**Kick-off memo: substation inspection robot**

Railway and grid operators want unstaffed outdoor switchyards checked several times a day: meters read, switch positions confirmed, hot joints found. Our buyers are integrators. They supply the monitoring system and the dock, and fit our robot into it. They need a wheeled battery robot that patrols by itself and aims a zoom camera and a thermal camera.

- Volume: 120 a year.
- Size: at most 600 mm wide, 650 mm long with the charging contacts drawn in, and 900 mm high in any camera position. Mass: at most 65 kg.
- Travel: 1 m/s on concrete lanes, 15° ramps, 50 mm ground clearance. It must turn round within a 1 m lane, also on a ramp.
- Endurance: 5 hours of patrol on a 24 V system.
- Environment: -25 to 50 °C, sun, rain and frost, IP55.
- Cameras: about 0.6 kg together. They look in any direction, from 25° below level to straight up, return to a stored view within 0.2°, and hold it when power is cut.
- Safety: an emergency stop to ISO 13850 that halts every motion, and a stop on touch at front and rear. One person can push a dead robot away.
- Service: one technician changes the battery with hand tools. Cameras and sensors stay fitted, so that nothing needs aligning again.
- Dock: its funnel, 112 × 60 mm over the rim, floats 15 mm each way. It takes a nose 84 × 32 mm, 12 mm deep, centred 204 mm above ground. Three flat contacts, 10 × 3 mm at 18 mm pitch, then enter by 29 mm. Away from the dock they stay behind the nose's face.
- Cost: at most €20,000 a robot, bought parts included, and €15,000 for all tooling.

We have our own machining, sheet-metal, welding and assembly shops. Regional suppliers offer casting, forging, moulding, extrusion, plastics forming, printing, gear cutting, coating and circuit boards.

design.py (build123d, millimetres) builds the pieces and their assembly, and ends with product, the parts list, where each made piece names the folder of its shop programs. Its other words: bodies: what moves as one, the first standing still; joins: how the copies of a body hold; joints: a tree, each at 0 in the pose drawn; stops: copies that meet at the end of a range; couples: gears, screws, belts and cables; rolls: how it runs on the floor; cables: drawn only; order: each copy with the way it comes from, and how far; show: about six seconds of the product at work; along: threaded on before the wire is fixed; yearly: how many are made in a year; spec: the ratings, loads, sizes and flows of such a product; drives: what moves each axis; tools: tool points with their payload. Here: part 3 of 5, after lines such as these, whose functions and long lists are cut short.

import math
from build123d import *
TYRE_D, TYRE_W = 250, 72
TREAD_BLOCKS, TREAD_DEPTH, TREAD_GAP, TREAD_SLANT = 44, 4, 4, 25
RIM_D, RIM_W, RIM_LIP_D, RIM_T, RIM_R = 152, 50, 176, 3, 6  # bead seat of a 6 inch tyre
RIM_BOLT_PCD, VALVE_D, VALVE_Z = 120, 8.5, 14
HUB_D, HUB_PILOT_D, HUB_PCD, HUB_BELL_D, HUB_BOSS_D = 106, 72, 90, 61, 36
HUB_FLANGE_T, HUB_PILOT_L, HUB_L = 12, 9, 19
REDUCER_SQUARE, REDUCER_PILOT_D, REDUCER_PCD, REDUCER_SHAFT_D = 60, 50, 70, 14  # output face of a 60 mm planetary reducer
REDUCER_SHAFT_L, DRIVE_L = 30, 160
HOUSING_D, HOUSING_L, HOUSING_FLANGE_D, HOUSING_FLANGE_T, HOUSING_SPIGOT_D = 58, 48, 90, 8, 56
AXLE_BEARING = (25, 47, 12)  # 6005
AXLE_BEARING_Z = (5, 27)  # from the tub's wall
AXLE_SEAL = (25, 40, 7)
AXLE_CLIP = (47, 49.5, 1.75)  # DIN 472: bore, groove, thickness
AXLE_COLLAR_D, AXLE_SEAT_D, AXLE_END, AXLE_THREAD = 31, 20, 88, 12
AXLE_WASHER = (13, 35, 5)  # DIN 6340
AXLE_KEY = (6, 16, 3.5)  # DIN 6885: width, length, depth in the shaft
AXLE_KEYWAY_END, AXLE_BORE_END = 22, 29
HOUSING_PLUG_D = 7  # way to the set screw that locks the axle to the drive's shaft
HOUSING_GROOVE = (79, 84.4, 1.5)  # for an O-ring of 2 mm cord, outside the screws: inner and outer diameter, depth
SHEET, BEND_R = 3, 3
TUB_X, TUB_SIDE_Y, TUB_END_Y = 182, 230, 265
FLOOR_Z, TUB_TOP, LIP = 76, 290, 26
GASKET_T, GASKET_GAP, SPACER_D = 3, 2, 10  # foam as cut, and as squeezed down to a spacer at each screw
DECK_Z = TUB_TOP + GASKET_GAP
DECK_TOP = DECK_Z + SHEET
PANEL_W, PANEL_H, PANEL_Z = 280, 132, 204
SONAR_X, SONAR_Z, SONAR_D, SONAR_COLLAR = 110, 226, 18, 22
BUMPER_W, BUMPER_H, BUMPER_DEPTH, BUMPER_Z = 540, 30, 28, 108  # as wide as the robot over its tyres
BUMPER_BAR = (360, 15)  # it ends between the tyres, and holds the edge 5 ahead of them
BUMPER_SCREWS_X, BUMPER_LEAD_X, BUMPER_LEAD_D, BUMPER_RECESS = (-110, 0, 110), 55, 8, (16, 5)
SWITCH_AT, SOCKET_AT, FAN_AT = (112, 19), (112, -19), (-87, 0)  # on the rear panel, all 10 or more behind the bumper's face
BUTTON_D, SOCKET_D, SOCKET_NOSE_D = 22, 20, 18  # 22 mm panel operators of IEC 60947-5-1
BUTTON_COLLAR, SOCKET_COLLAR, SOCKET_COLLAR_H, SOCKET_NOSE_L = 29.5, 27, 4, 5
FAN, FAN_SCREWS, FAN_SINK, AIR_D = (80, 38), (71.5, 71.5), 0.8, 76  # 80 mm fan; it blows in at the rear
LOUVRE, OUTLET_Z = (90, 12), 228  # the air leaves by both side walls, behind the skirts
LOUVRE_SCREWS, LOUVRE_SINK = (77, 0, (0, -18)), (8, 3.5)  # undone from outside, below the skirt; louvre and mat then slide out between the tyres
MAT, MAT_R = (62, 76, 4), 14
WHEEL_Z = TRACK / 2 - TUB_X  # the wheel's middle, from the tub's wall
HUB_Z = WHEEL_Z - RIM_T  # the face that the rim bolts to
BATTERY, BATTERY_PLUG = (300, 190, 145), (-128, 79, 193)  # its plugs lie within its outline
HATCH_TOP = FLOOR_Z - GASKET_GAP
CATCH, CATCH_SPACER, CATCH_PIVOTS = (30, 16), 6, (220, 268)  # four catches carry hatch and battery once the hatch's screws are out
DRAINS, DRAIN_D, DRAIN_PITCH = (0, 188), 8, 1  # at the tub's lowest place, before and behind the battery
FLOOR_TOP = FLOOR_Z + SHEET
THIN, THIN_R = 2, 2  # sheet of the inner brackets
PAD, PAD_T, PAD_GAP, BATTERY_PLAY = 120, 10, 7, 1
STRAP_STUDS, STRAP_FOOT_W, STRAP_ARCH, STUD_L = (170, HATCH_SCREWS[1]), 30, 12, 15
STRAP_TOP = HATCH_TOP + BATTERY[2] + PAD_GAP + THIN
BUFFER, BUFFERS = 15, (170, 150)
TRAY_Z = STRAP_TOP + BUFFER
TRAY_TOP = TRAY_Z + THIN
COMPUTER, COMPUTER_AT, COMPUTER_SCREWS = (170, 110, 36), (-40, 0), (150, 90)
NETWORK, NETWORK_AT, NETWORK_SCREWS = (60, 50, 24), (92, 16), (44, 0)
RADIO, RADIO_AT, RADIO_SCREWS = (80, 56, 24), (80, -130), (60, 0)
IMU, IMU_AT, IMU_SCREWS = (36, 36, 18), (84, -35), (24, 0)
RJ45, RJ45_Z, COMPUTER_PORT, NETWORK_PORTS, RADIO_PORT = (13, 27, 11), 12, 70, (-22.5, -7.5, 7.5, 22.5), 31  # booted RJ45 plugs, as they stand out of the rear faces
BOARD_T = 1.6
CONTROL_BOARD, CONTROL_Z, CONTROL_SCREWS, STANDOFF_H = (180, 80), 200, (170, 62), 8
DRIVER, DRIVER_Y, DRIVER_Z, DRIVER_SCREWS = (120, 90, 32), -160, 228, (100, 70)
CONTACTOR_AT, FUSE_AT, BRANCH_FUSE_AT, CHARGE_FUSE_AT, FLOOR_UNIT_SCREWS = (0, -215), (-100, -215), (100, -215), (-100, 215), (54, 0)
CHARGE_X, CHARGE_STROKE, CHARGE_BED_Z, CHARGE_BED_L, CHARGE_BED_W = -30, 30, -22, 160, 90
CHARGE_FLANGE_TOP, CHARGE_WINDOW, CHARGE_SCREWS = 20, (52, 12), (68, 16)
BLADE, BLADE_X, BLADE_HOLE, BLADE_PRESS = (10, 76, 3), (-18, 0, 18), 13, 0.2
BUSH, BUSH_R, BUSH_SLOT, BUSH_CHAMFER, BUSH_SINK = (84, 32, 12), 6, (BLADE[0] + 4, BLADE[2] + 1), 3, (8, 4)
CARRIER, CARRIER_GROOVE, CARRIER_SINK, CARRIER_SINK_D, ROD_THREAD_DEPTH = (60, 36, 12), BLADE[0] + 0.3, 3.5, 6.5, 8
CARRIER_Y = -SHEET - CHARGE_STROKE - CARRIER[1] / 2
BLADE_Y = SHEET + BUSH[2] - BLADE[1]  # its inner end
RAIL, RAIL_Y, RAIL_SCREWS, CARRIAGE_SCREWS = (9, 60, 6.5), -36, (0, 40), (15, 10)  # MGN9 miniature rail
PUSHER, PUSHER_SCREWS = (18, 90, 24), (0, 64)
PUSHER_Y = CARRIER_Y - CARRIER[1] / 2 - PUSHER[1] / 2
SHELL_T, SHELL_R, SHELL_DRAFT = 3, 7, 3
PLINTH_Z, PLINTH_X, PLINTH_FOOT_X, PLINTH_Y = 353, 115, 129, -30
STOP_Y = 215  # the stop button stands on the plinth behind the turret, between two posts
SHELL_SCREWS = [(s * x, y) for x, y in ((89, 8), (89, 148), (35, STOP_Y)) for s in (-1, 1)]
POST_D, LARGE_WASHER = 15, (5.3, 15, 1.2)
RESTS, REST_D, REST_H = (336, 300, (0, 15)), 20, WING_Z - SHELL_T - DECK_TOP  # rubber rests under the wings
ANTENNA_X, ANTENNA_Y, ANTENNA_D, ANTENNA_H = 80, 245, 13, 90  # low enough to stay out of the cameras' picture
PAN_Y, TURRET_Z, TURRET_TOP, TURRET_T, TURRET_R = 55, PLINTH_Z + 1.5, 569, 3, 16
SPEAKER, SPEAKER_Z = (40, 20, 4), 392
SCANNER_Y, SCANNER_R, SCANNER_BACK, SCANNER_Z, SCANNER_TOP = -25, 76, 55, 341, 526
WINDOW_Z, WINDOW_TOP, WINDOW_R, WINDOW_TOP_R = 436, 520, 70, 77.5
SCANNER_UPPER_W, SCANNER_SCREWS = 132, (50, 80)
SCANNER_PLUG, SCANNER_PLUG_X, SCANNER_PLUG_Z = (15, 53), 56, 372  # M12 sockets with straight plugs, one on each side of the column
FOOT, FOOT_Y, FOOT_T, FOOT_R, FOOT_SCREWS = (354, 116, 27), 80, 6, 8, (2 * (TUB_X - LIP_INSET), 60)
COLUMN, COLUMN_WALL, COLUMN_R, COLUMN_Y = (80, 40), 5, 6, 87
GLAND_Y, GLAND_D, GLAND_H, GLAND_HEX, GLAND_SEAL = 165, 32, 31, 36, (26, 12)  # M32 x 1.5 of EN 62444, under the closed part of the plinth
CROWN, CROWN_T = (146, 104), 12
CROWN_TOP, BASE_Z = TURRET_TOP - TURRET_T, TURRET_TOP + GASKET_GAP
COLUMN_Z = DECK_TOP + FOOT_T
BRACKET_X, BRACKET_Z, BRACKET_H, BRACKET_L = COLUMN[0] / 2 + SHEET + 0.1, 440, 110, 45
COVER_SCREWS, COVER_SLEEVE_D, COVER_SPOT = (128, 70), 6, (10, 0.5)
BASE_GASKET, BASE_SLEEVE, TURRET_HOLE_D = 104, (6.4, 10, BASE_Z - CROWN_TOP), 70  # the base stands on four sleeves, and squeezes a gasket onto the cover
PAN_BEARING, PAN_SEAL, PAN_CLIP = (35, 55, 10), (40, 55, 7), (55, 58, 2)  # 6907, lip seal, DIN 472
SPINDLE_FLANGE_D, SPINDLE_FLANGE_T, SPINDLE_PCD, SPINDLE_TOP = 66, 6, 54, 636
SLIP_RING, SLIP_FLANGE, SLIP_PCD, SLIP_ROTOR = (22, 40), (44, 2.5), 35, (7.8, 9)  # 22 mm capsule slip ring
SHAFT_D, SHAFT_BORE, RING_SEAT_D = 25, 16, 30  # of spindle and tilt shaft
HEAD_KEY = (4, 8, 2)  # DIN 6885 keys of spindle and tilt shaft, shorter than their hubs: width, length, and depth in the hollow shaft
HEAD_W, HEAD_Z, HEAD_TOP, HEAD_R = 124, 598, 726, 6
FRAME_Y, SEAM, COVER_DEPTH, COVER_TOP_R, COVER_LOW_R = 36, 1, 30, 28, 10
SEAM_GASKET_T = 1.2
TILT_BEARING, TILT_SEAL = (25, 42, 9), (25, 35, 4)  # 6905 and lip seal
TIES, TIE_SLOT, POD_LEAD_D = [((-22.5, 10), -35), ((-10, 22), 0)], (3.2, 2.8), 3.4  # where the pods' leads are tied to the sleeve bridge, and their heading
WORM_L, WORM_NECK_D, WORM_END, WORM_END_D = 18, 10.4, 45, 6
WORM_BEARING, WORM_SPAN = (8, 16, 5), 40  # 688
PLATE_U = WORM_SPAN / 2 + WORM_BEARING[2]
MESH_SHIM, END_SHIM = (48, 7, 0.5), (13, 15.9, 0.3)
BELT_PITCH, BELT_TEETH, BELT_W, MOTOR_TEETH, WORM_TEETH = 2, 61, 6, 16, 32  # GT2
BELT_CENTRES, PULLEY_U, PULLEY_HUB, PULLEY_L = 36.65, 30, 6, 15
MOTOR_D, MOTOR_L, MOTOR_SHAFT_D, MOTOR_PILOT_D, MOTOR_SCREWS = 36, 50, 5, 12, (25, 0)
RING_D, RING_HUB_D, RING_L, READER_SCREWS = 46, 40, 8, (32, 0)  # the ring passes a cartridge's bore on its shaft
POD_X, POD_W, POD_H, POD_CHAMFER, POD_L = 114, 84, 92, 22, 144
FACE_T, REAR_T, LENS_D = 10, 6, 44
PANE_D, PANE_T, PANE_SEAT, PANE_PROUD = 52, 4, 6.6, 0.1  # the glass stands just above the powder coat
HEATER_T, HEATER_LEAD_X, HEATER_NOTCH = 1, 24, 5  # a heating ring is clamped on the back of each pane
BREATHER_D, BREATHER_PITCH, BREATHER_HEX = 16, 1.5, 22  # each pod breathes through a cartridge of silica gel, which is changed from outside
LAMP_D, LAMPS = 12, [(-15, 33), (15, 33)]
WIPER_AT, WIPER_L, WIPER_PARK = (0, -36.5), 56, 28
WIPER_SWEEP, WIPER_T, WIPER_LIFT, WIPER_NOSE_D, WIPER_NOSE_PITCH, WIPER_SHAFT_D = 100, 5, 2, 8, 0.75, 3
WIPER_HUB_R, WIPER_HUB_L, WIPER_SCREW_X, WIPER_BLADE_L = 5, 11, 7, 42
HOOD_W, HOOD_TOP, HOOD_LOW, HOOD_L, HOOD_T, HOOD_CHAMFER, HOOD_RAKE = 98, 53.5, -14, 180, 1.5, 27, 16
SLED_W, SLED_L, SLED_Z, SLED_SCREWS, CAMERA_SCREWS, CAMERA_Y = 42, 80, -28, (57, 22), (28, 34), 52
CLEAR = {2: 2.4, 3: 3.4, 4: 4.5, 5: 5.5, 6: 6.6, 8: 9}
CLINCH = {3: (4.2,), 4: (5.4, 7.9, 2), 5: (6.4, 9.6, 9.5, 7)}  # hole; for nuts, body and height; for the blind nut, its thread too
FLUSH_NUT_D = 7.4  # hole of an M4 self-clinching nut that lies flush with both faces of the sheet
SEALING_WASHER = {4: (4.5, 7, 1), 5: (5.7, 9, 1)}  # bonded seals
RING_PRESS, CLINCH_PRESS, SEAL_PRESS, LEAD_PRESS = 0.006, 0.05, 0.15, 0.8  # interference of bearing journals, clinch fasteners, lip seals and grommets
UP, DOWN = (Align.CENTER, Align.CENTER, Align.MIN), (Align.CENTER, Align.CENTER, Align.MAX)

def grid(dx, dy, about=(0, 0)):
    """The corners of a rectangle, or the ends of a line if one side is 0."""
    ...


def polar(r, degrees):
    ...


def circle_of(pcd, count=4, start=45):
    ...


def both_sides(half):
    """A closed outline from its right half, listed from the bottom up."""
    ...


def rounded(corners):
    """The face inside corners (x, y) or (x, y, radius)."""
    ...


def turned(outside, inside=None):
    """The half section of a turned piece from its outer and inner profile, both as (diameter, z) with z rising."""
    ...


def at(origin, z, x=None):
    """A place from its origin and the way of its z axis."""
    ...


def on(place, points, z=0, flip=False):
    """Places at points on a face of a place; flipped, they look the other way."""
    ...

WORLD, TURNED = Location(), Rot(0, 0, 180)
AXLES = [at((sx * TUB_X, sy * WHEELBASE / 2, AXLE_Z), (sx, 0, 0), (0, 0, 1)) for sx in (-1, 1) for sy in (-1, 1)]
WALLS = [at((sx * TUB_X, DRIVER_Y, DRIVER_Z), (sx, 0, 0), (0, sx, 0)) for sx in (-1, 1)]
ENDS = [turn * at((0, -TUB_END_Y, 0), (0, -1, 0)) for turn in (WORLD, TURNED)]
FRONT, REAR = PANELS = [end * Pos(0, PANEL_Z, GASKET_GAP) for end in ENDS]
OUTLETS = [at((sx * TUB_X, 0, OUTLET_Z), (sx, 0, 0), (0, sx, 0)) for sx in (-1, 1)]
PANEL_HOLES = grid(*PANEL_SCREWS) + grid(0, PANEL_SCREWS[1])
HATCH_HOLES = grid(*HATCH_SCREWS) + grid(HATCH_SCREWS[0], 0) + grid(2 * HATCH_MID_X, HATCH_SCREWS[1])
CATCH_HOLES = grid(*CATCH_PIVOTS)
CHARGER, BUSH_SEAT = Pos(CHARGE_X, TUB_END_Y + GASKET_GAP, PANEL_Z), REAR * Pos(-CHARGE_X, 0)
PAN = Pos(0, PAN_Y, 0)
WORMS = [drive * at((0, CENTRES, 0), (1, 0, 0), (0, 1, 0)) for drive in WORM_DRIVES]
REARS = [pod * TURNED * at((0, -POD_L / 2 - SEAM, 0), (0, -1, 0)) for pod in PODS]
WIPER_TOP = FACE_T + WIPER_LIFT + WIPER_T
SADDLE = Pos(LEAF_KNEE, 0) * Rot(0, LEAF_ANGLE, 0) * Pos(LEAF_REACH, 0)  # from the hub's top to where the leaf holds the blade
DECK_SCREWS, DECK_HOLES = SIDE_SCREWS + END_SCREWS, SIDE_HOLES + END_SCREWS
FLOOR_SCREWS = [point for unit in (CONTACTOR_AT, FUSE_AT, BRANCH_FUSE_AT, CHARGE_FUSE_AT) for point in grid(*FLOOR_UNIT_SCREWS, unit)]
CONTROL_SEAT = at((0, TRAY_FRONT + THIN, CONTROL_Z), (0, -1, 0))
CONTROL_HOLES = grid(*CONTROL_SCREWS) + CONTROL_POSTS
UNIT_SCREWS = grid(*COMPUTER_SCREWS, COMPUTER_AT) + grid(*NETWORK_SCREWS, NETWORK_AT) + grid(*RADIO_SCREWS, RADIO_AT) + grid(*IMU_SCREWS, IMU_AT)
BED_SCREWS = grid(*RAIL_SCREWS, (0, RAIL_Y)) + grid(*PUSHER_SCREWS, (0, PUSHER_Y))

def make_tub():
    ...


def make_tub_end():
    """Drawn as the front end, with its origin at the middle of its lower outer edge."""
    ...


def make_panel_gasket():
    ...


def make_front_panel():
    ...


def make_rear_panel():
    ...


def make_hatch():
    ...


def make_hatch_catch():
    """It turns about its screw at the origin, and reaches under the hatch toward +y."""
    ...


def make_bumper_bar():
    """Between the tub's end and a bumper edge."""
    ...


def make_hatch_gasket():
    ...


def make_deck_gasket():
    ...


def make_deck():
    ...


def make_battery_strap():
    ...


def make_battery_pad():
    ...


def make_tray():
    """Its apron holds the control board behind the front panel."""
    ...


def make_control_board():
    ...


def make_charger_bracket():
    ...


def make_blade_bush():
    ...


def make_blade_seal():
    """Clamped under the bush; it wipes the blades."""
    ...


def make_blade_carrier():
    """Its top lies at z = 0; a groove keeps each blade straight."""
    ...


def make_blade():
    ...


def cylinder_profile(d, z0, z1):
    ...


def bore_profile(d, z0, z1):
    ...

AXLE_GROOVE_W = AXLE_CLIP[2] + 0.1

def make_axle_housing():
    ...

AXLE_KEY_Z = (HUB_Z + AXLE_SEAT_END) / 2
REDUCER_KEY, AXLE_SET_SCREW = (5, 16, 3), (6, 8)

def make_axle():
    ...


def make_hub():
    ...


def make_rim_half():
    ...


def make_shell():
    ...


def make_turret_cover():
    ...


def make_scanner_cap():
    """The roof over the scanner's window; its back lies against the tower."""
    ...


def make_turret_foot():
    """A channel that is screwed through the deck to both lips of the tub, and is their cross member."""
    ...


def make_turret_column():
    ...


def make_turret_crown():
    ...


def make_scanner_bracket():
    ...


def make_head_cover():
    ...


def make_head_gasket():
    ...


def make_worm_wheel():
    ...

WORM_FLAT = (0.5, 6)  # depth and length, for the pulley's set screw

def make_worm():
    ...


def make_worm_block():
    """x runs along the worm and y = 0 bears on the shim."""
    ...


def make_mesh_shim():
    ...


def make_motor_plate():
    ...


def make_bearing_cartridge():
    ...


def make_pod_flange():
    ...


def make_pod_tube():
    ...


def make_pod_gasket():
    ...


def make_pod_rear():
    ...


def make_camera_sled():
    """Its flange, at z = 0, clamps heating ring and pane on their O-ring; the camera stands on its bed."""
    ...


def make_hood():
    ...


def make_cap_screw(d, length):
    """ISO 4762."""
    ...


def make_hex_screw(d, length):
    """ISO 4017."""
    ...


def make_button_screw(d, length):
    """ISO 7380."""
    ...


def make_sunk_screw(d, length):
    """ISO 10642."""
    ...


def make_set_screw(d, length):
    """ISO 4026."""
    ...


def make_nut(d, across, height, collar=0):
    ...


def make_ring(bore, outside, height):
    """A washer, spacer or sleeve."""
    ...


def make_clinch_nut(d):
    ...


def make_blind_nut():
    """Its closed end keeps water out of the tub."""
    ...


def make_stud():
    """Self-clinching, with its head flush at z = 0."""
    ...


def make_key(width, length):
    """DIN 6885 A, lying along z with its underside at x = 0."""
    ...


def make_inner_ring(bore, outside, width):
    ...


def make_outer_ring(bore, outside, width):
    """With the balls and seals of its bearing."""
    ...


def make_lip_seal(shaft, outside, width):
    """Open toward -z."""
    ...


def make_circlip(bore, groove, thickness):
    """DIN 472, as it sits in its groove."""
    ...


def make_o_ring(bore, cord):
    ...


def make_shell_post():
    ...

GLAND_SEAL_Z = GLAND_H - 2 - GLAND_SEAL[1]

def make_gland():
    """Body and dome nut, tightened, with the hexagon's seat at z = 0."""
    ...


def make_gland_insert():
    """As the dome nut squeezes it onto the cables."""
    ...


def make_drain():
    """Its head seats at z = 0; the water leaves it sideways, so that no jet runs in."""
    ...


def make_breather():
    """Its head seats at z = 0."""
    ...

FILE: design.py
def make_cable_tie():
    """Closed round a lead that runs along x, and round the sheet under it."""
    with BuildPart() as tie:
        with BuildSketch(Plane.YZ), Locations((0, (THIN + POD_LEAD_D) / 2)):
            RectangleRounded(POD_LEAD_D + 2, THIN + POD_LEAD_D + 2, 1)
            Rectangle(POD_LEAD_D, THIN + POD_LEAD_D, mode=Mode.SUBTRACT)
        extrude(amount=1.25, both=True)
        with Locations((0, -POD_LEAD_D / 2, THIN + 0.5)):
            Box(4.5, 4, 4, align=(Align.CENTER, Align.MAX, Align.MIN))
    return tie.part


def make_lead_grommet():
    """Snapped into a wall, round the lead of a bumper."""
    d = BUMPER_LEAD_D + LEAD_PRESS
    with BuildPart() as grommet:
        revolve(turned([(d, -SHEET - 1.5), (d + 1.5, -SHEET), (d, -SHEET), (d, 0), (d + 4, 0), (d + 2, 2)], [(3, -SHEET - 1.5), (3, 2)]), Axis.Z)
    return grommet.part


def make_housing_plug():
    """Its head seats at z = 0."""
    d, length = HOUSING_PLUG_D + 2 * SEAL_PRESS, 6
    with BuildPart() as plug:
        revolve(turned([(d - 1, -length), (d, 1 - length), (d, 0), (d + 4, 0), (d + 3, 1.5)]), Axis.Z)
    return plug.part


def make_tray_buffer():
    with BuildPart() as buffer:
        Cylinder(BUFFER / 2, BUFFER, align=UP)
        with Locations((0, 0, 0), (0, 0, BUFFER)):
            Hole(2, 5)
    return buffer.part


# ================================================================ bought units
def make_tyre():
    """About z, with its tube; four rows of blocks between slanted grooves."""
    r, half, bead, seat = TYRE_D / 2, TYRE_W / 2, RIM_W / 2, RIM_D / 2
    skin = [(bead, seat, RIM_R), (bead, RIM_LIP_D / 2 + 1), (half + 1, r - 26, 14), (half - 1, r - 15), (half - 5, r - 8), (half - 11, r - 3.5), (15, r - 1), (6, r)]
    air = [(bead - 6, seat + 3, 3), (bead - 6, RIM_LIP_D / 2 + 3, 8), (half - 6, r - 24, 10), (half - 14, r - 10, 8)]
    groove = [(15, r - TREAD_DEPTH), (half - 7, r - TREAD_DEPTH - 5), (half + 5, r - 21), (half + 5, r + 5)]
    across = Plane((0, 0, 0), (0, 0, 1), (0, 1, 0))
    with BuildSketch() as section:
        add(rounded(both_sides(skin)))
        add(rounded(both_sides(air)), mode=Mode.SUBTRACT)
        with Locations((0, r), (-15, r - 0.5), (15, r - 0.5)):
            Rectangle(TREAD_GAP - 1, 2 * TREAD_DEPTH - 2, mode=Mode.SUBTRACT)
    with BuildPart() as cutter:
        extrude(Rot(TREAD_SLANT, 0, 0) * (across * rounded(both_sides(groove))), TREAD_GAP / 2, both=True)
    with BuildPart() as tyre:
        revolve(across * section.sketch, Axis.Z)
        with Locations(at((seat + 3, 0, VALVE_Z), (1, 0, 0))):
            Cylinder(VALVE_D / 2 - 0.15, 5, align=DOWN, mode=Mode.SUBTRACT)
        with PolarLocations(0, TREAD_BLOCKS, 180 / TREAD_BLOCKS):
            add(cutter.part, mode=Mode.SUBTRACT, clean=False)
    return tyre.part


def make_valve():
    """The tube's valve, along z from the bead seat."""
    with BuildPart() as valve:
        revolve(turned([(VALVE_D - 0.3, -3), (VALVE_D - 0.3, 8), (6.5, 11), (6.5, 14), (9, 14), (9, 22), (7, 23)]), Axis.Z)
    return valve.part


def make_wheel_drive():
    """Its output face lies at z = 0: reducer, motor, brake and encoder follow toward -z."""
    with BuildPart() as drive:
        for z0, z1 in ((0, -12), (-56, -126)):
            with BuildSketch(Plane.XY.offset(z0)):
                RectangleRounded(REDUCER_SQUARE, REDUCER_SQUARE, 5)
            extrude(amount=z1 - z0)
        Cylinder(REDUCER_SQUARE / 2 - 1, DRIVE_L, align=DOWN)
        Cylinder(REDUCER_PILOT_D / 2 - 0.02, 3, align=UP)
        with Locations((REDUCER_SQUARE / 2 + 4, 0, 22 - DRIVE_L)):
            Box(14, 30, 22)  # plugs for motor, brake and encoder
        with Locations(circle_of(REDUCER_PCD)):
            Hole(2.5, 11)
        with Locations((0, 0, 3)):
            Hole(REDUCER_SHAFT_D / 2 + 0.05, 20)
    return drive.part


def make_wheel_drive_shaft():
    with BuildPart() as shaft:
        revolve(turned(cylinder_profile(REDUCER_SHAFT_D - 0.02, -16, REDUCER_SHAFT_L)), Axis.Z)
        with Locations((REDUCER_SHAFT_D / 2 - REDUCER_KEY[2], 0, SHEET + 2 + REDUCER_KEY[1] / 2)):
            add(make_key(REDUCER_KEY[0] - 0.02, REDUCER_KEY[1]))
    return shaft.part


def make_unit(size, screws, fins=0, ports=()):
    """An electronics box that stands on z = 0, with M4 threads in its base and a plug in each Ethernet port."""
    with BuildPart() as unit:
        with BuildSketch():
            RectangleRounded(*size[:2], 4)
        extrude(amount=size[2])
        if fins:
            with Locations((0, 0, size[2])), GridLocations((size[0] - 16) / fins, 0, fins, 1):
                Box(size[0] / fins / 2, size[1], 8, align=DOWN, mode=Mode.SUBTRACT)
        for x in ports:
            with Locations((x, size[1] / 2, RJ45_Z)):
                Box(*RJ45, align=(Align.CENTER, Align.MIN, Align.CENTER))
        with Locations(grid(*screws)):
            Hole(2, 8)
    return unit.part


def make_battery():
    x, y, z = BATTERY_PLUG
    with BuildPart() as battery:
        Box(*BATTERY, align=UP)
        fillet(battery.edges(), 4)
        with Locations([(x, way * BATTERY[1] / 2, z - HATCH_TOP - 16) for way in (-1, 1)]):
            Box(50, 2 * (BATTERY[1] / 2 - y + 12), 50, align=UP, mode=Mode.SUBTRACT)
        with Locations([(x, way * (y - 6), z - HATCH_TOP) for way in (-1, 1)]):
            Box(32, 12, 26)  # plugs for load and data, and for charge
    return battery.part


def make_contactor():
    with BuildPart() as contactor:
        with BuildSketch():
            SlotOverall(FLOOR_UNIT_SCREWS[0] + 16, 30)
        extrude(amount=9)
        Cylinder(20, 48, align=UP)
        with Locations([(x, y, 48) for x, y in grid(20, 0)]):
            Cylinder(4, 8, align=UP)
        with Locations(grid(*FLOOR_UNIT_SCREWS)):
            Hole(2, 8)
    return contactor.part


def make_fuse_holder():
    with BuildPart() as holder:
        Box(FLOOR_UNIT_SCREWS[0] + 16, 26, 12, align=UP)
        Box(48, 22, 28, align=UP)
        with Locations(grid(*FLOOR_UNIT_SCREWS)):
            Hole(2, 8)
    return holder.part


def make_bumper():
    """A rubber switching edge on its rail, against z = 0."""
    with BuildPart() as bumper:
        extrude(Plane.YZ * rounded(both_sides([(BUMPER_H / 2, 0), (BUMPER_H / 2, BUMPER_DEPTH, 10)])), BUMPER_W / 2, both=True)
        with Locations([(x, 0) for x in BUMPER_SCREWS_X]):
            Hole(2.5, 10)
        with Locations((BUMPER_LEAD_X, 0)):
            Hole(BUMPER_RECESS[0] / 2, BUMPER_RECESS[1])  # its lead leaves here
    return bumper.part


def make_sonar():
    """M18 barrel with a bezel at z = 0."""
    with BuildPart() as sonar:
        revolve(turned([(12, -42), (12, -32), (SONAR_D, -32), (SONAR_D, 0), (SONAR_COLLAR, 0), (SONAR_COLLAR, 1.5), (SONAR_D - 1, 3)]), Axis.Z)
    return sonar.part


def make_panel_body(d, collar, height, depth):
    """A switch or socket whose collar seats at z = 0."""
    with BuildPart() as body:
        revolve(turned([(d, -depth), (d, 0), (collar, 0), (collar, height - 1), (collar - 2, height)]), Axis.Z)
    return body.part


def make_collar_gasket(d, collar):
    """It lies under a collar that seats at z = 0."""
    with BuildPart() as gasket:
        with Locations((0, 0, -SEAM / 2)):
            Cylinder(collar / 2, SEAM_GASKET_T)
        Hole(d / 2)
    return gasket.part


def make_stop_head():
    with BuildPart() as head:
        revolve(Plane.XZ * rounded([(0, 11), (9, 11), (9, 20), (20, 20, 1.5), (20, 39, 9), (0, 39)]), Axis.Z)
    return head.part


def make_stop_contacts():
    with BuildPart() as contacts:
        with Locations((0, 0, -14)):
            Box(38, 20, 33, align=DOWN)
    return contacts.part


def make_main_switch():
    with BuildPart() as switch:
        add(make_panel_body(BUTTON_D, BUTTON_COLLAR, 7, 40))
        with Locations((0, 0, 7)):
            Cylinder(7, 3, align=UP)
            Box(2, 8, 10, mode=Mode.SUBTRACT)  # keyway
    return switch.part


def make_charge_socket():
    with BuildPart() as socket:
        add(make_panel_body(SOCKET_D, SOCKET_COLLAR, SOCKET_COLLAR_H, 24))
        with Locations((0, 0, SOCKET_COLLAR_H)):
            Cylinder(SOCKET_NOSE_D / 2, SOCKET_NOSE_L, align=UP)
        with Locations((0, 0, SOCKET_COLLAR_H + SOCKET_NOSE_L)), PolarLocations(4.5, 4):
            Hole(1.25, 12)
    return socket.part


def make_socket_cap():
    with BuildPart() as cap:
        revolve(turned([(23, 0), (23, SOCKET_NOSE_L + 1), (21, SOCKET_NOSE_L + 2)], [(SOCKET_NOSE_D, 0), (SOCKET_NOSE_D, SOCKET_NOSE_L), (0, SOCKET_NOSE_L), (0, SOCKET_NOSE_L + 2)]), Axis.Z)
    return cap.part


def make_fan():
    """It draws air through the face at z = 0; frame and rotor are drawn as one"""
    side, depth = FAN
    with BuildPart() as fan:
        with BuildSketch():
            RectangleRounded(side, side, 4)
            Circle(AIR_D / 2, mode=Mode.SUBTRACT)
        extrude(amount=depth)
        with Locations(on(WORLD, grid(*FAN_SCREWS), depth)):
            CounterBoreHole(CLEAR[4] / 2, 3.7, FAN_SINK)
        with Locations((0, 0, 2)):
            Cylinder(19, depth - 2, align=UP)
        with Locations((0, 0, 16)), PolarLocations(25, 5):
            Box(20, 1.2, 28, rotation=(45, 0, 0))  # blades
        with Locations((0, 0, depth - 2)), PolarLocations(28, 4):
            Box(22, 2, 4)  # struts
    return fan.part


def make_louvre():
    """Its back lies at z = 0, and its slats fall outward, toward -y."""
    side, depth = LOUVRE
    with BuildPart() as louvre:
        with BuildSketch():
            RectangleRounded(side, side, 5)
        extrude(amount=depth)
        chamfer(louvre.edges().group_by(Axis.Z)[-1], 2)
        add(make_mat(), mode=Mode.SUBTRACT)
        with BuildPart(mode=Mode.SUBTRACT):
            with Locations((0, 0, (MAT[2] + depth) / 2)), GridLocations(0, 8, 1, 8):
                Box(side, 4.4, side, rotation=(45, 0, 0))
            with BuildSketch(Plane.XY.offset(MAT[2])):
                RectangleRounded(MAT[0] - 2, MAT[1] - 2, MAT_R - 1)
            extrude(amount=depth, mode=Mode.INTERSECT)
        with Locations(on(WORLD, grid(*LOUVRE_SCREWS), depth)):
            CounterBoreHole(CLEAR[4] / 2, LOUVRE_SINK[0] / 2, LOUVRE_SINK[1])
    return louvre.part


def make_mat():
    with BuildPart() as mat:
        with BuildSketch():
            RectangleRounded(*MAT[:2], MAT_R)
        extrude(amount=MAT[2])
    return mat.part


def make_louvre_gasket():
    with BuildPart() as gasket:
        with BuildSketch():
            RectangleRounded(LOUVRE[0], LOUVRE[0], 5)
            RectangleRounded(MAT[0] - 2, MAT[1] - 2, MAT_R - 1, mode=Mode.SUBTRACT)
            with Locations(grid(*LOUVRE_SCREWS)):
                Circle(CLEAR[4] / 2, mode=Mode.SUBTRACT)
        extrude(amount=SEAM_GASKET_T)
    return gasket.part


def make_speaker():
    """Its rim is bonded to the wall at z = 0; the diaphragm lies further back."""
    with BuildPart() as speaker:
        with BuildSketch():
            RectangleRounded(*SPEAKER[:2], 3)
        extrude(amount=SPEAKER[2])
        with BuildSketch():
            RectangleRounded(SPEAKER[0] - 5, SPEAKER[1] - 5, 2)
        extrude(amount=0.8, mode=Mode.SUBTRACT)
    return speaker.part


def make_rail():
    with BuildPart() as rail:
        Box(*RAIL, align=UP)
        with Locations([(x, 0, 4.3) for x in (-RAIL[0] / 2, RAIL[0] / 2)]):
            Box(1.6, RAIL[1], 1.6, mode=Mode.SUBTRACT)
        with Locations(grid(*RAIL_SCREWS)):
            Hole(1.5, 6)
    return rail.part


def make_carriage():
    with BuildPart() as carriage:
        with Locations((0, 0, 2)):
            Box(20, 29, 8, align=UP)
        Box(RAIL[0] + 0.1, 30, RAIL[2] + 0.05, align=UP, mode=Mode.SUBTRACT)
        with Locations([(x, 0, 4.3) for x in (-RAIL[0] / 2, RAIL[0] / 2)]):
            Box(1.5, 29, 1.5)
        with Locations([(x, y, 10) for x, y in grid(*CARRIAGE_SCREWS)]):
            Hole(1.5, 4)
    return carriage.part


PUSHER_AXIS = -CHARGE_BED_Z - CARRIER[2] / 2


def make_pusher():
    with BuildPart() as pusher:
        Box(*PUSHER, align=UP)
        fillet(pusher.edges().filter_by(Axis.Y).group_by(Axis.Z)[-1], 5)
        with Locations(at((0, PUSHER[1] / 2, PUSHER_AXIS), (0, 1, 0))):
            Hole(4.55, 60)
        with Locations(grid(*PUSHER_SCREWS)):
            Hole(1.5, 6)
    return pusher.part


def make_pusher_rod():
    with BuildPart() as rod:
        Cylinder(4.5, 58, align=DOWN)
        Cylinder(2, 7, align=UP)
    return rod.part

def make_scanner():
    """Its origin is on the mirror's axis, at floor level."""
    back = SCANNER_BACK - SCANNER_Y
    with BuildPart() as scanner:
        extrude(Pos(0, 0, SCANNER_Z) * rounded(both_sides([(SCANNER_R, -SCANNER_R, SCANNER_R), (SCANNER_R, back, 6)])), WINDOW_Z - SCANNER_Z)
        chamfer(scanner.edges().group_by(Axis.Z)[-1], 4)
        extrude(Pos(0, 0, WINDOW_Z - 5) * rounded(both_sides([(SCANNER_UPPER_W / 2, 10), (SCANNER_UPPER_W / 2, back, 6)])), SCANNER_TOP - WINDOW_Z + 5)
        with Locations(on(at((0, back, SCANNER_PLUG_Z), (0, 1, 0)), grid(2 * SCANNER_PLUG_X, 0))):
            Cylinder(SCANNER_PLUG[0] / 2, SCANNER_PLUG[1], align=UP)  # plugs for supply and Ethernet
        with Locations(on(at((0, back, BRACKET_Z), (0, 1, 0)), grid(*SCANNER_SCREWS))):
            Hole(3, 10)
    return scanner.part


def make_scanner_window():
    with BuildPart() as window:
        revolve(turned([(2 * WINDOW_R, WINDOW_Z), (2 * WINDOW_TOP_R, WINDOW_TOP)]), Axis.Z)
        split(bisect_by=Plane.XZ.offset(-10), keep=Keep.TOP)
    return window.part


def make_antenna():
    with BuildPart() as antenna:
        revolve(turned([(12, -12), (12, 0), (22, 0), (22, 4), (16, 8), (16, 36), (ANTENNA_D, 40), (ANTENNA_D - 1, ANTENNA_H - 3), (ANTENNA_D - 6, ANTENNA_H)]), Axis.Z)
    return antenna.part


def make_slip_ring():
    with BuildPart() as ring:
        Cylinder(SLIP_RING[0] / 2, SLIP_RING[1], align=UP)
        Cylinder(SLIP_FLANGE[0] / 2, SLIP_FLANGE[1], align=DOWN)
        with Locations(circle_of(SLIP_PCD, 3, 0)):
            Hole(CLEAR[3] / 2)
        with Locations((0, 0, SLIP_RING[1])):
            Hole(SLIP_ROTOR[0] / 2 + 0.05, 20)
    return ring.part


def make_slip_rotor():
    with BuildPart() as rotor:
        with Locations((0, 0, SLIP_RING[1] - 19.9)):
            Cylinder(SLIP_ROTOR[0] / 2, SLIP_ROTOR[1] + 19.9, align=UP)
    return rotor.part


def make_encoder_ring():
    with BuildPart() as ring:
        revolve(turned([(RING_HUB_D, 0), (RING_HUB_D, 1.5), (RING_D, 1.5), (RING_D, RING_L - 1.5), (RING_HUB_D, RING_L - 1.5), (RING_HUB_D, RING_L)], bore_profile(RING_SEAT_D + 0.02, 0, RING_L)), Axis.Z)
    return ring.part


def make_encoder_reader():
    """Its foot bears on z = 0, and its nose reaches to the ring."""
    with BuildPart() as reader:
        with BuildSketch(), Locations((0, -5)):
            RectangleRounded(READER_SCREWS[0] + 8, 16, 2)
        extrude(amount=4)
        with Locations((0, -8)):
            Box(12, 6, FRAME_Y - RING_D / 2 - 0.5, align=DOWN)
        with Locations(grid(*READER_SCREWS)):
            Hole(CLEAR[3] / 2)
    return reader.part


def make_head_motor():
    with BuildPart() as motor:
        revolve(turned([(MOTOR_D - 4, -MOTOR_L), (MOTOR_D, 2 - MOTOR_L), (MOTOR_D, 0), (MOTOR_PILOT_D, 0), (MOTOR_PILOT_D, 2)]), Axis.Z)
        Hole(MOTOR_SHAFT_D / 2 + 0.05, 20)
        with Locations(grid(*MOTOR_SCREWS)):
            Hole(1.5, 6)
    return motor.part


def make_head_motor_shaft():
    with BuildPart() as shaft:
        revolve(turned(cylinder_profile(MOTOR_SHAFT_D - 0.02, -19.9, WORM_END - PLATE_U)), Axis.Z)
        with Locations((MOTOR_SHAFT_D / 2, 0, 4)):
            Box(2 * WORM_FLAT[0], MOTOR_SHAFT_D, 20, align=UP, mode=Mode.SUBTRACT)
    return shaft.part


def pulley_r(teeth):
    return teeth * BELT_PITCH / (2 * math.pi)


def make_pulley(teeth, bore, hub):
    tip = pulley_r(teeth) - 0.25
    with BuildPart() as pulley:
        with BuildSketch(Plane.XY.offset(PULLEY_HUB)):
            Circle(tip)
            with PolarLocations(tip - 0.15, teeth):
                Circle(0.62, mode=Mode.SUBTRACT)
        extrude(amount=PULLEY_L - PULLEY_HUB)
        Cylinder(hub / 2, PULLEY_HUB, align=UP)
        with Locations((0, 0, PULLEY_HUB), (0, 0, PULLEY_L - 1)):
            Cylinder(tip + 1.1, 1, align=UP)
        Hole(bore / 2)
        with Locations(at((0, 0, PULLEY_HUB / 2), (1, 0, 0))):
            Cylinder(1.5, hub, align=UP, mode=Mode.SUBTRACT)
    return pulley.part


def make_belt():
    """Round the worm's pulley at the origin and the motor's on +x."""
    big, small = pulley_r(WORM_TEETH), pulley_r(MOTOR_TEETH)
    lean = math.asin((big - small) / BELT_CENTRES)
    run, wrap = BELT_CENTRES * math.cos(lean), small * (math.pi - 2 * lean)

    def point(s, h):
        if s < run:
            return (big + h) * math.sin(lean) + s * math.cos(lean), (big + h) * math.cos(lean) - s * math.sin(lean)
        if s < run + wrap:
            x, y = polar(small + h, 90 - math.degrees(lean + (s - run) / small))
            return BELT_CENTRES + x, y
        if s < 2 * run + wrap:
            x, y = point(2 * run + wrap - s - 1e-9, h)
            return x, -y
        return polar(big + h, math.degrees(lean - (s - 2 * run - wrap) / big) - 90)

    teeth = [point((k + 0.5) * BELT_PITCH + s, h) for k in range(BELT_TEETH) for s, h in ((-0.6, -0.25), (-0.3, -0.9), (0.3, -0.9), (0.6, -0.25))]
    (x1, y1), (x2, y2) = point(0, 0.4), point(run, 0.4)
    with BuildPart() as belt:
        with BuildSketch():
            with BuildLine():
                Line((x1, y1), (x2, y2))
                ThreePointArc((x2, y2), (BELT_CENTRES + small + 0.4, 0), (x2, -y2))
                Line((x2, -y2), (x1, -y1))
                ThreePointArc((x1, -y1), (-big - 0.4, 0), (x1, y1))
            make_face()
            add(rounded(teeth), mode=Mode.SUBTRACT)
        extrude(amount=BELT_W / 2, both=True, dir=(0, 0, 1))
    return belt.part


def make_camera_window():
    """Stepped, so that it lies flush with the face for the wiper."""
    with BuildPart() as window:
        revolve(turned([(PANE_D, 0), (PANE_D, PANE_T), (LENS_D - 0.4, PANE_T), (LENS_D - 0.4, FACE_T - HEATER_T + PANE_PROUD)]), Axis.Z)
    return window.part


def make_disc(d, height):
    with BuildPart() as disc:
        Cylinder(d / 2, height, align=UP)
    return disc.part


def make_camera(body_front, body_back):
    """A camera block on its sled, looking along +z, with its lens just behind the pane."""
    with BuildPart() as camera:
        with BuildSketch(Plane.XY.offset(-body_front)):
            add(rounded(both_sides([(22, SLED_Z, 2), (22, 24, 8)])))
        extrude(amount=body_front - body_back)
        revolve(turned([(38, -body_front), (38, -12), (41, -10), (41, -1)], [(0, -body_front), (0, -2.5), (32, -4), (37, -1)]), Axis.Z)
        with Locations(on(at((0, SLED_Z, -CAMERA_Y), (0, 1, 0)), grid(*CAMERA_SCREWS))):
            Hole(1.5, 5)
    return camera.part


def make_wiper_motor():
    with BuildPart() as motor:
        Cylinder(5, 34, align=DOWN)
        Cylinder(WIPER_NOSE_D / 2, FACE_T, align=UP)
        Hole(WIPER_SHAFT_D / 2 + 0.05, FACE_T)
    return motor.part


def make_wiper_shaft():
    with BuildPart() as shaft:
        with Locations((0, 0, -FACE_T + 0.1)):
            Cylinder(WIPER_SHAFT_D / 2 - 0.01, FACE_T + WIPER_TOP + 0.4, align=UP)
        with Locations((0, -WIPER_SHAFT_D / 2, FACE_T + 1)):
            Box(WIPER_SHAFT_D, 1, WIPER_TOP, align=UP, mode=Mode.SUBTRACT)
    return shaft.part


def make_wiper_blade():
    """Its lip lies at z = 0."""
    with BuildPart() as blade:
        extrude(Plane.YZ.offset(WIPER_L - 1) * rounded(both_sides([(0.3, 0), (0.5, 1), (1.5, 1.2), (1.5, 1.5)])), -WIPER_BLADE_L, dir=(1, 0, 0))
    return blade.part


def make_wiper_spine():
    """The blade's steel back, with the saddle on which it rocks; z = 0 is the hub's top."""
    foot = FACE_T + 1.5 - WIPER_TOP
    with BuildPart() as spine:
        with Locations((SADDLE.position.X, 0, foot)):
            Box(6, 4, -foot, align=UP)
        split(bisect_by=Plane(SADDLE), keep=Keep.BOTTOM)
        with Locations((WIPER_L - 1 - WIPER_BLADE_L / 2, 0, foot)):
            Box(WIPER_BLADE_L, 3, 1, align=UP)
        with Locations(SADDLE):
            Hole(1, 3.8)
    return spine.part


# ================================================================ assembly
if __name__ == "__main__":
    cap = {size: make_cap_screw(*size) for size in ((2, 3), (3, 20), (4, 12), (4, 20), (4, 40), (5, 20))}
    button = {size: make_button_screw(*size) for size in ((3, 6), (3, 8), (3, 12), (4, 6), (4, 10), (4, 12), (4, 20), (5, 10), (5, 12), (5, 14), (5, 16), (5, 20), (5, 25), (6, 10), (6, 16), (8, 16))}
    sunk = {size: make_sunk_screw(*size) for size in ((3, 12), (3, 16), (4, 16))}
    sealing = {d: make_ring(*size) for d, size in SEALING_WASHER.items()}
    clinch_nut, blind_nut, base_screw, gasket_spacer = make_clinch_nut(4), make_blind_nut(), make_hex_screw(6, 25), make_ring(5.3, SPACER_D, GASKET_GAP)
    lead_grommet, fuse_holder, shell_rest, large_washer = make_lead_grommet(), make_fuse_holder(), make_disc(REST_D, REST_H), make_ring(*LARGE_WASHER)
    sonar_gasket, button_gasket = make_collar_gasket(SONAR_D, SONAR_COLLAR), make_collar_gasket(BUTTON_D, BUTTON_COLLAR)
    stud, strap_washer, strap_nut, louvre, louvre_gasket, mat = make_stud(), make_ring(5.3, 10, 1), make_nut(5, 8, 4.7, 1.5), make_louvre(), make_louvre_gasket(), make_mat()
    tub_end, panel_gasket, bumper, sonar, blade = make_tub_end(), make_panel_gasket(), make_bumper(), make_sonar(), make_blade()
    bumper_bar, hatch_catch, catch_spacer = make_bumper_bar(), make_hatch_catch(), make_ring(5.3, SPACER_D, CATCH_SPACER)
    housing, axle, hub, rim, tyre, valve = make_axle_housing(), make_axle(), make_hub(), make_rim_half(), make_tyre(), make_valve()
    drive, drive_shaft, driver = make_wheel_drive(), make_wheel_drive_shaft(), make_unit(DRIVER, DRIVER_SCREWS)
    axle_screw, housing_plug = make_set_screw(*AXLE_SET_SCREW), make_housing_plug()
    axle_inner, axle_outer, axle_seal, axle_clip = make_inner_ring(*AXLE_BEARING), make_outer_ring(*AXLE_BEARING), make_lip_seal(*AXLE_SEAL), make_circlip(*AXLE_CLIP)
    axle_key, axle_washer, axle_nut, rim_nut = make_key(*AXLE_KEY[:2]), make_ring(*AXLE_WASHER), make_nut(12, 18, 10.8, 3.6), make_nut(6, 10, 5.2, 1.8)
    housing_ring, post, buffer, standoff = make_o_ring(HOUSING_GROOVE[0] + 0.5, 2), make_shell_post(), make_tray_buffer(), make_ring(3, CLINCH[3][0] + CLINCH_PRESS, STANDOFF_H)
    antenna, m12_nut, sonar_nut, button_nut = make_antenna(), make_nut(12, 18, 6), make_nut(SONAR_D, 24, 4), make_ring(BUTTON_D, 29, 6)
    pan_inner, pan_outer, tilt_inner, tilt_outer = make_inner_ring(*PAN_BEARING), make_outer_ring(*PAN_BEARING), make_inner_ring(*TILT_BEARING), make_outer_ring(*TILT_BEARING)
    wheel, worm, block, plate, head_key = make_worm_wheel(), make_worm(), make_worm_block(), make_motor_plate(), make_key(*HEAD_KEY[:2])
    worm_inner, worm_outer, motor, motor_shaft = make_inner_ring(*WORM_BEARING), make_outer_ring(*WORM_BEARING), make_head_motor(), make_head_motor_shaft()
    worm_pulley, motor_pulley, belt, pulley_screw = make_pulley(WORM_TEETH, WORM_END_D, 15), make_pulley(MOTOR_TEETH, MOTOR_SHAFT_D, 13), make_belt(), make_set_screw(3, 4)
    encoder_ring, reader, cover, head_gasket = make_encoder_ring(), make_encoder_reader(), make_head_cover(), make_head_gasket()
    mesh_shim, end_shim = make_mesh_shim(), make_ring(*END_SHIM)
    cartridge, tilt_seal, pod_flange, flange_screw = make_bearing_cartridge(), make_lip_seal(*TILT_SEAL), make_pod_flange(), make_set_screw(4, 12)
    tube, pod_gasket, pod_rear, sled, hood, hood_spacer = make_pod_tube(), make_pod_gasket(), make_pod_rear(), make_camera_sled(), make_hood(), make_ring(3.2, 7, HOOD_TOP - HOOD_T - POD_H / 2)
    pane_ring, lamp, cover_sleeve = make_o_ring(PANE_D - 4, 2), make_disc(LAMP_D - 0.1, FACE_T - 0.5), make_ring(4.3, COVER_SLEEVE_D, TURRET_T - COVER_SPOT[1])
    flush_nut, drain, base_sleeve, cable_tie = make_ring(4, FLUSH_NUT_D + CLINCH_PRESS, SHEET), make_drain(), make_ring(*BASE_SLEEVE), make_cable_tie()
    heater, breather, breather_gasket = make_ring(LENS_D - 1, PANE_D, HEATER_T), make_breather(), make_collar_gasket(BREATHER_D, BREATHER_HEX)

    axle_seats = [axle_place * Pos(0, 0, z) for axle_place in AXLES for z in AXLE_BEARING_Z]
    wheels = [axle_place * Pos(0, 0, WHEEL_Z) for axle_place in AXLES]
    worm_seats = [place * Pos(0, 0, z) for place in WORMS for z in (-PLATE_U, WORM_SPAN / 2)]
    spindle, neck, slip_ring = PAN * Pos(0, 0, BASE_Z), PAN * Pos(0, 0, HEAD_Z), PAN * Pos(0, 0, BASE_Z - SPINDLE_FLANGE_T)
    sonars = on(FRONT, grid(2 * SONAR_X, 0, (0, SONAR_Z - PANEL_Z)), SHEET + SEAM)
    antennas = on(WORLD, grid(2 * ANTENNA_X, 0, (0, ANTENNA_Y)), PLINTH_Z)
    main_switch, charge_socket, inlet = on(REAR, (SWITCH_AT, SOCKET_AT, FAN_AT), SHEET + SEAM)
    stop_button, louvres = Pos(0, STOP_Y, PLINTH_Z + SEAM), [outlet * Pos(0, 0, SEAM) for outlet in OUTLETS] + [inlet]
    lead_holes = [p for end in ENDS for p in on(end, [(BUMPER_LEAD_X, BUMPER_Z)], -SHEET, True)]
    gland, breathers = Pos(0, GLAND_Y, DECK_TOP + SEAM), [place * Pos(0, 0, REAR_T + SEAM) for place in REARS]
    behind = Pos(0, 0, -SHEET - SEAM) * Rot(180, 0, 0)  # from a panel part to its nut
    squeeze, seam_squeeze = Pos(0, 0, (GASKET_GAP - GASKET_T) / 2), Pos(0, 0, (SEAM - SEAM_GASKET_T) / 2)
    sealed = Pos(0, 0, SEALING_WASHER[4][2])  # from a sealing washer to its screw
    bumper_screws = [p for end in ENDS for p in on(end, [(x, BUMPER_Z) for x in BUMPER_SCREWS_X], -SHEET, True)]
    housing_screws = [p for place in AXLES for p in on(place, circle_of(REDUCER_PCD), HOUSING_FLANGE_T)]
    driver_screws, floor_screws = [p for wall in WALLS for p in on(wall, grid(*DRIVER_SCREWS))], on(WORLD, FLOOR_SCREWS, FLOOR_Z, True)
    bush_screws = on(BUSH_SEAT, grid(*CHARGE_SCREWS), SHEET + SEAM + BUSH[2] - BUSH_SINK[1])
    bracket_screws = [p for sx in (-1, 1) for p in on(at((0, COLUMN_Y, BRACKET_Z), (sx, 0, 0)), grid(0, SCANNER_SCREWS[1]), BRACKET_X)]
    scanner_back = at((0, SCANNER_BACK, BRACKET_Z), (0, 1, 0))

    assembly = Compound(children=[
        Pos(0, 0, FLOOR_Z) * make_tub(),  # Tub-1
        *[turn * Pos(0, -TUB_END_Y, FLOOR_TOP) * tub_end for turn in (WORLD, TURNED)],  # Tub end
        *[p * blind_nut for p in on(WORLD, DECK_HOLES, TUB_TOP - SHEET, True)],  # Lip nut
        *[p * blind_nut for end in ENDS for p in on(end * Pos(0, PANEL_Z), PANEL_HOLES, -SHEET, True)],  # Panel nut
        *[p * blind_nut for p in on(WORLD, HATCH_HOLES + CATCH_HOLES, FLOOR_TOP)],  # Floor nut
        *[p * stud for p in on(WORLD, grid(*STRAP_STUDS), FLOOR_Z)],  # Strap stud
        *[end * Pos(0, BUMPER_Z) * bumper_bar for end in ENDS],  # Bumper bar
        *[end * Pos(0, BUMPER_Z, BUMPER_BAR[1]) * bumper for end in ENDS],  # Bumper edge
        *[p * lead_grommet for p in lead_holes],  # Lead grommet
        *[p * sealing[5] for p in bumper_screws],  # Bumper washer
        *[p * sealed * button[5, 25] for p in bumper_screws],  # Bumper screw, thread lock

        *[place * housing for place in AXLES],  # Axle housing
        *[place * Pos(0, 0, HOUSING_GROOVE[2] / 2) * housing_ring for place in AXLES],  # Housing O-ring
        *[place * axle_outer for place in axle_seats],  # Axle bearing outer ring
        *[place * axle_inner for place in axle_seats],  # Axle bearing inner ring
        *[place * Pos(0, 0, AXLE_BEARING_Z[0] - AXLE_GROOVE_W) * axle_clip for place in AXLES],  # Axle circlip
        *[place * Pos(0, 0, HOUSING_L - AXLE_SEAL[2]) * axle_seal for place in AXLES],  # Axle seal
        *[place * axle for place in AXLES],  # Axle
        *[place * Pos(0, 0, -SHEET) * drive for place in AXLES],  # Wheel drive
        *[place * Pos(0, 0, -SHEET) * drive_shaft for place in AXLES],  # Wheel drive shaft
        *[place * at((REDUCER_SHAFT_D / 2 + AXLE_SET_SCREW[1], 0, AXLE_KEYWAY_END), (1, 0, 0)) * axle_screw for place in AXLES],  # Axle set screw, thread lock
        *[place * at((HOUSING_D / 2, 0, AXLE_KEYWAY_END), (1, 0, 0)) * housing_plug for place in AXLES],  # Housing plug
        *[p * sealing[5] for p in housing_screws],  # Housing washer
        *[p * sealed * cap[5, 20] for p in housing_screws],  # Housing screw, thread lock
        *[place * Pos(AXLE_SEAT_D / 2 - AXLE_KEY[2], 0, AXLE_KEY_Z) * axle_key for place in AXLES],  # Axle key
        *[place * Pos(0, 0, HUB_Z) * hub for place in AXLES],  # Hub
        *[place * Pos(0, 0, HUB_Z + HUB_L) * axle_washer for place in AXLES],  # Axle washer
        *[place * Pos(0, 0, HUB_Z + HUB_L + AXLE_WASHER[2]) * axle_nut for place in AXLES],  # Axle nut
        *[place * Rot(turn, 0, 0) * rim for place in wheels for turn in (0, 180)],  # Rim half
        *[place * tyre for place in wheels],  # Tyre
        *[place * at((RIM_D / 2, 0, VALVE_Z), (-1, 0, 0)) * valve for place in wheels],  # Tyre valve
        *[p * button[6, 16] for place in wheels for p in on(place, circle_of(RIM_BOLT_PCD), RIM_T)],  # Rim bolt
        *[p * rim_nut for place in wheels for p in on(place, circle_of(RIM_BOLT_PCD), -RIM_T, True)],  # Rim nut
        *[p * button[8, 16] for place in wheels for p in on(place, circle_of(HUB_PCD), RIM_T)],  # Wheel screw, thread lock

        *[wall * Pos(0, 0, -SHEET) * Rot(180, 0, 0) * driver for wall in WALLS],  # Servo driver
        *[p * sealing[4] for p in driver_screws],  # Driver washer
        *[p * sealed * button[4, 10] for p in driver_screws],  # Driver screw, thread lock
        Pos(*CONTACTOR_AT, FLOOR_TOP) * make_contactor(),  # Contactor-1
        Pos(*FUSE_AT, FLOOR_TOP) * fuse_holder,  # Main fuse-1
        Pos(*BRANCH_FUSE_AT, FLOOR_TOP) * fuse_holder,  # Branch fuse-1
        Pos(*CHARGE_FUSE_AT, FLOOR_TOP) * fuse_holder,  # Charge fuse-1
        *[p * sealing[4] for p in floor_screws],  # Floor washer
        *[p * sealed * button[4, 10] for p in floor_screws],  # Floor screw, thread lock
        *[place * louvre for place in louvres],  # Louvre
        *[place * mat for place in louvres],  # Filter mat
        *[place * Pos(0, 0, -SEAM) * seam_squeeze * louvre_gasket for place in louvres],  # Louvre gasket
        *[p * flush_nut for place in louvres for p in on(place, grid(*LOUVRE_SCREWS), -SEAM - SHEET)],  # Louvre nut
        *[p * button[4, 12] for place in louvres for p in on(place, grid(*LOUVRE_SCREWS), LOUVRE[1] - LOUVRE_SINK[1])],  # Louvre screw, nylon patch
        Pos(0, 0, HATCH_TOP - SHEET) * make_hatch(),  # Hatch-1
        *[p * drain for p in on(WORLD, grid(*DRAINS), HATCH_TOP - SHEET, True)],  # Drain
        Pos(0, 0, HATCH_TOP) * squeeze * make_hatch_gasket(),  # Hatch gasket-1
        *[p * gasket_spacer for p in on(WORLD, HATCH_HOLES, HATCH_TOP)],  # Hatch spacer
        *[p * button[5, 14] for p in on(WORLD, HATCH_HOLES, HATCH_TOP - SHEET, True)],  # Hatch screw, thread lock
        *[p * catch_spacer for p in on(WORLD, CATCH_HOLES, FLOOR_Z, True)],  # Catch spacer
        *[Pos(x, y, FLOOR_Z - CATCH_SPACER - SHEET) * Rot(0, 0, 180 * (y > 0)) * hatch_catch for x, y in CATCH_HOLES],  # Hatch catch
        *[p * button[5, 16] for p in on(WORLD, CATCH_HOLES, FLOOR_Z - CATCH_SPACER - SHEET, True)],  # Catch screw, nylon patch
        Pos(0, 0, HATCH_TOP) * make_battery(),  # Battery-1
        Pos(0, 0, STRAP_TOP - THIN - (PAD_GAP + PAD_T) / 2) * make_battery_pad(),  # Battery pad-1
        Pos(0, 0, FLOOR_TOP) * make_battery_strap(),  # Battery strap-1
        *[p * strap_washer for p in on(WORLD, grid(*STRAP_STUDS), FLOOR_TOP + THIN)],  # Strap washer
        *[p * strap_nut for p in on(WORLD, grid(*STRAP_STUDS), FLOOR_TOP + THIN + 1)],  # Strap nut
        *[p * buffer for p in on(WORLD, grid(*BUFFERS), STRAP_TOP)],  # Tray buffer
        *[p * button[4, 6] for p in on(WORLD, grid(*BUFFERS), STRAP_TOP - THIN, True) + on(WORLD, grid(*BUFFERS), TRAY_TOP)],  # Buffer screw, thread lock
        Pos(0, 0, TRAY_Z) * make_tray(),  # Tray-1
        Pos(*COMPUTER_AT, TRAY_TOP) * make_unit(COMPUTER, COMPUTER_SCREWS, 16, [COMPUTER_PORT]),  # Computer-1
        Pos(*NETWORK_AT, TRAY_TOP) * make_unit(NETWORK, NETWORK_SCREWS, ports=NETWORK_PORTS),  # Ethernet hub-1
        Pos(*RADIO_AT, TRAY_TOP) * make_unit(RADIO, RADIO_SCREWS, ports=[RADIO_PORT]),  # Wireless bridge-1
        Pos(*IMU_AT, TRAY_TOP) * make_unit(IMU, IMU_SCREWS),  # Inertial unit-1
        *[p * button[4, 6] for p in on(WORLD, UNIT_SCREWS, TRAY_Z, True)],  # Unit screw, thread lock
        *[p * standoff for p in on(CONTROL_SEAT, CONTROL_HOLES)],  # Board standoff
        CONTROL_SEAT * Pos(0, 0, STANDOFF_H) * make_control_board(),  # Control board-1
        *[p * button[3, 6] for p in on(CONTROL_SEAT, CONTROL_HOLES, STANDOFF_H + BOARD_T)],  # Board screw

        *[end * Pos(0, PANEL_Z) * squeeze * panel_gasket for end in ENDS],  # Panel gasket
        *[p * gasket_spacer for panel in PANELS for p in on(panel, PANEL_HOLES, -GASKET_GAP)],  # Panel spacer
        FRONT * make_front_panel(),  # Front panel-1
        REAR * make_rear_panel(),  # Rear panel-1
        *[p * button[5, 14] for panel in PANELS for p in on(panel, PANEL_HOLES, SHEET)],  # Panel screw
        *[place * sonar for place in sonars],  # Ultrasonic sensor
        *[place * sonar_gasket for place in sonars],  # Sensor gasket
        *[place * behind * sonar_nut for place in sonars],  # Sensor nut
        stop_button * make_panel_body(BUTTON_D, BUTTON_COLLAR, 11, 14),  # Stop button body-1
        stop_button * make_stop_head(),  # Stop button head-1
        stop_button * make_stop_contacts(),  # Stop button contacts-1
        main_switch * make_main_switch(),  # Main switch-1
        *[place * button_gasket for place in (stop_button, main_switch)],  # Switch gasket
        *[place * behind * button_nut for place in (stop_button, main_switch)],  # Switch nut
        charge_socket * make_charge_socket(),  # Charge socket-1
        charge_socket * make_collar_gasket(SOCKET_D, SOCKET_COLLAR),  # Socket gasket-1
        charge_socket * behind * make_nut(SOCKET_D, 24, 4),  # Socket nut-1
        charge_socket * Pos(0, 0, SOCKET_COLLAR_H) * make_socket_cap(),  # Socket cap-1
        inlet * behind * make_fan(),  # Fan-1
        *[p * flush_nut for p in on(REAR, grid(*FAN_SCREWS, FAN_AT))],  # Fan nut
        *[p * cap[4, 40] for p in on(inlet * behind, grid(*FAN_SCREWS), FAN[1] - FAN_SINK)],  # Fan screw, nylon patch

        CHARGER * make_charger_bracket(),  # Charger bracket-1
        *[p * clinch_nut for p in on(BUSH_SEAT, grid(*CHARGE_SCREWS), -SHEET, True)],  # Charger nut
        BUSH_SEAT * Pos(0, 0, SHEET) * seam_squeeze * make_blade_seal(),  # Blade seal-1
        BUSH_SEAT * Pos(0, 0, SHEET + SEAM) * make_blade_bush(),  # Blade bush-1
        *[p * sealing[4] for p in bush_screws],  # Bush washer
        *[p * sealed * button[4, 20] for p in bush_screws],  # Bush screw
        CHARGER * Pos(0, RAIL_Y, CHARGE_BED_Z) * make_rail(),  # Charger rail-1
        CHARGER * Pos(0, CARRIER_Y, CHARGE_BED_Z) * make_carriage(),  # Charger carriage-1
        CHARGER * Pos(0, PUSHER_Y, CHARGE_BED_Z) * make_pusher(),  # Charger actuator-1
        CHARGER * at((0, CARRIER_Y - CARRIER[1] / 2, -CARRIER[2] / 2), (0, 1, 0)) * make_pusher_rod(),  # Charger actuator rod-1
        *[p * button[3, 8] for p in on(CHARGER, BED_SCREWS, CHARGE_BED_Z - SHEET, True)],  # Bed screw
        CHARGER * Pos(0, CARRIER_Y) * make_blade_carrier(),  # Blade carrier-1
        *[p * button[3, 12] for p in on(CHARGER, grid(*CARRIAGE_SCREWS, (0, CARRIER_Y)), -CARRIER_SINK)],  # Carrier screw

        *[CHARGER * Pos(x, BLADE_Y, -BLADE[2] / 2) * blade for x in BLADE_X],  # Charging blade
        *[p * button[3, 12] for p in on(CHARGER, [(x, BLADE_Y + BLADE_HOLE) for x in BLADE_X], BLADE[2] / 2)],  # Blade screw

        Pos(0, 0, TUB_TOP) * squeeze * make_deck_gasket(),  # Deck gasket-1
        *[p * gasket_spacer for p in on(WORLD, DECK_HOLES, TUB_TOP)],  # Deck spacer
        Pos(0, 0, DECK_Z) * make_deck(),  # Deck-1
        *[p * button[5, 14] for p in on(WORLD, DECK_SCREWS, DECK_TOP)],  # Deck screw
        *[p * blind_nut for p in on(WORLD, SHELL_SCREWS, DECK_Z, True)],  # Post nut
        gland * make_gland(),  # Cable gland-1
        gland * Pos(0, 0, GLAND_SEAL_Z) * make_gland_insert(),  # Gland insert-1
        gland * make_collar_gasket(GLAND_D, GLAND_HEX + 4),  # Gland gasket-1
        gland * behind * make_nut(GLAND_D, GLAND_HEX, 4),  # Gland nut-1
        Pos(0, FOOT_Y, DECK_TOP) * make_turret_foot(),  # Turret foot-1
        Pos(0, COLUMN_Y, COLUMN_Z) * make_turret_column(),  # Turret column-1
        Pos(0, PAN_Y, CROWN_TOP - CROWN_T) * make_turret_crown(),  # Turret crown-1
        *[p * button[5, 20] for p in on(WORLD, grid(*FOOT_SCREWS, (0, FOOT_Y)), COLUMN_Z)],  # Foot screw
        Pos(0, SCANNER_Y) * make_scanner(),  # Laser scanner-1
        Pos(0, SCANNER_Y) * make_scanner_window(),  # Scanner window-1
        Pos(0, SCANNER_BACK, BRACKET_Z) * make_scanner_bracket(),  # Scanner bracket-1
        *[p * button[6, 10] for p in on(scanner_back, grid(*SCANNER_SCREWS), SHEET)],  # Scanner screw
        *[p * large_washer for p in bracket_screws],  # Bracket washer
        *[p * Pos(0, 0, LARGE_WASHER[2]) * button[5, 10] for p in bracket_screws],  # Bracket screw, thread lock
        *[p * post for p in on(WORLD, SHELL_SCREWS, DECK_TOP)],  # Shell post
        *[p * shell_rest for p in on(WORLD, grid(*RESTS), DECK_TOP)],  # Shell rest
        make_shell(),  # Shell-1
        *[p * large_washer for p in on(WORLD, SHELL_SCREWS, PLINTH_Z)],  # Shell washer
        *[p * button[5, 12] for p in on(WORLD, SHELL_SCREWS, PLINTH_Z + LARGE_WASHER[2])],  # Shell screw, nylon patch
        *[place * antenna for place in antennas],  # Antenna
        *[place * Pos(0, 0, -SHELL_T) * Rot(180, 0, 0) * m12_nut for place in antennas],  # Antenna nut
        make_turret_cover(),  # Turret cover-1
        make_scanner_cap(),  # Scanner cap-1
        *[p * cover_sleeve for p in on(PAN, grid(*COVER_SCREWS), TURRET_TOP - TURRET_T)],  # Cover sleeve
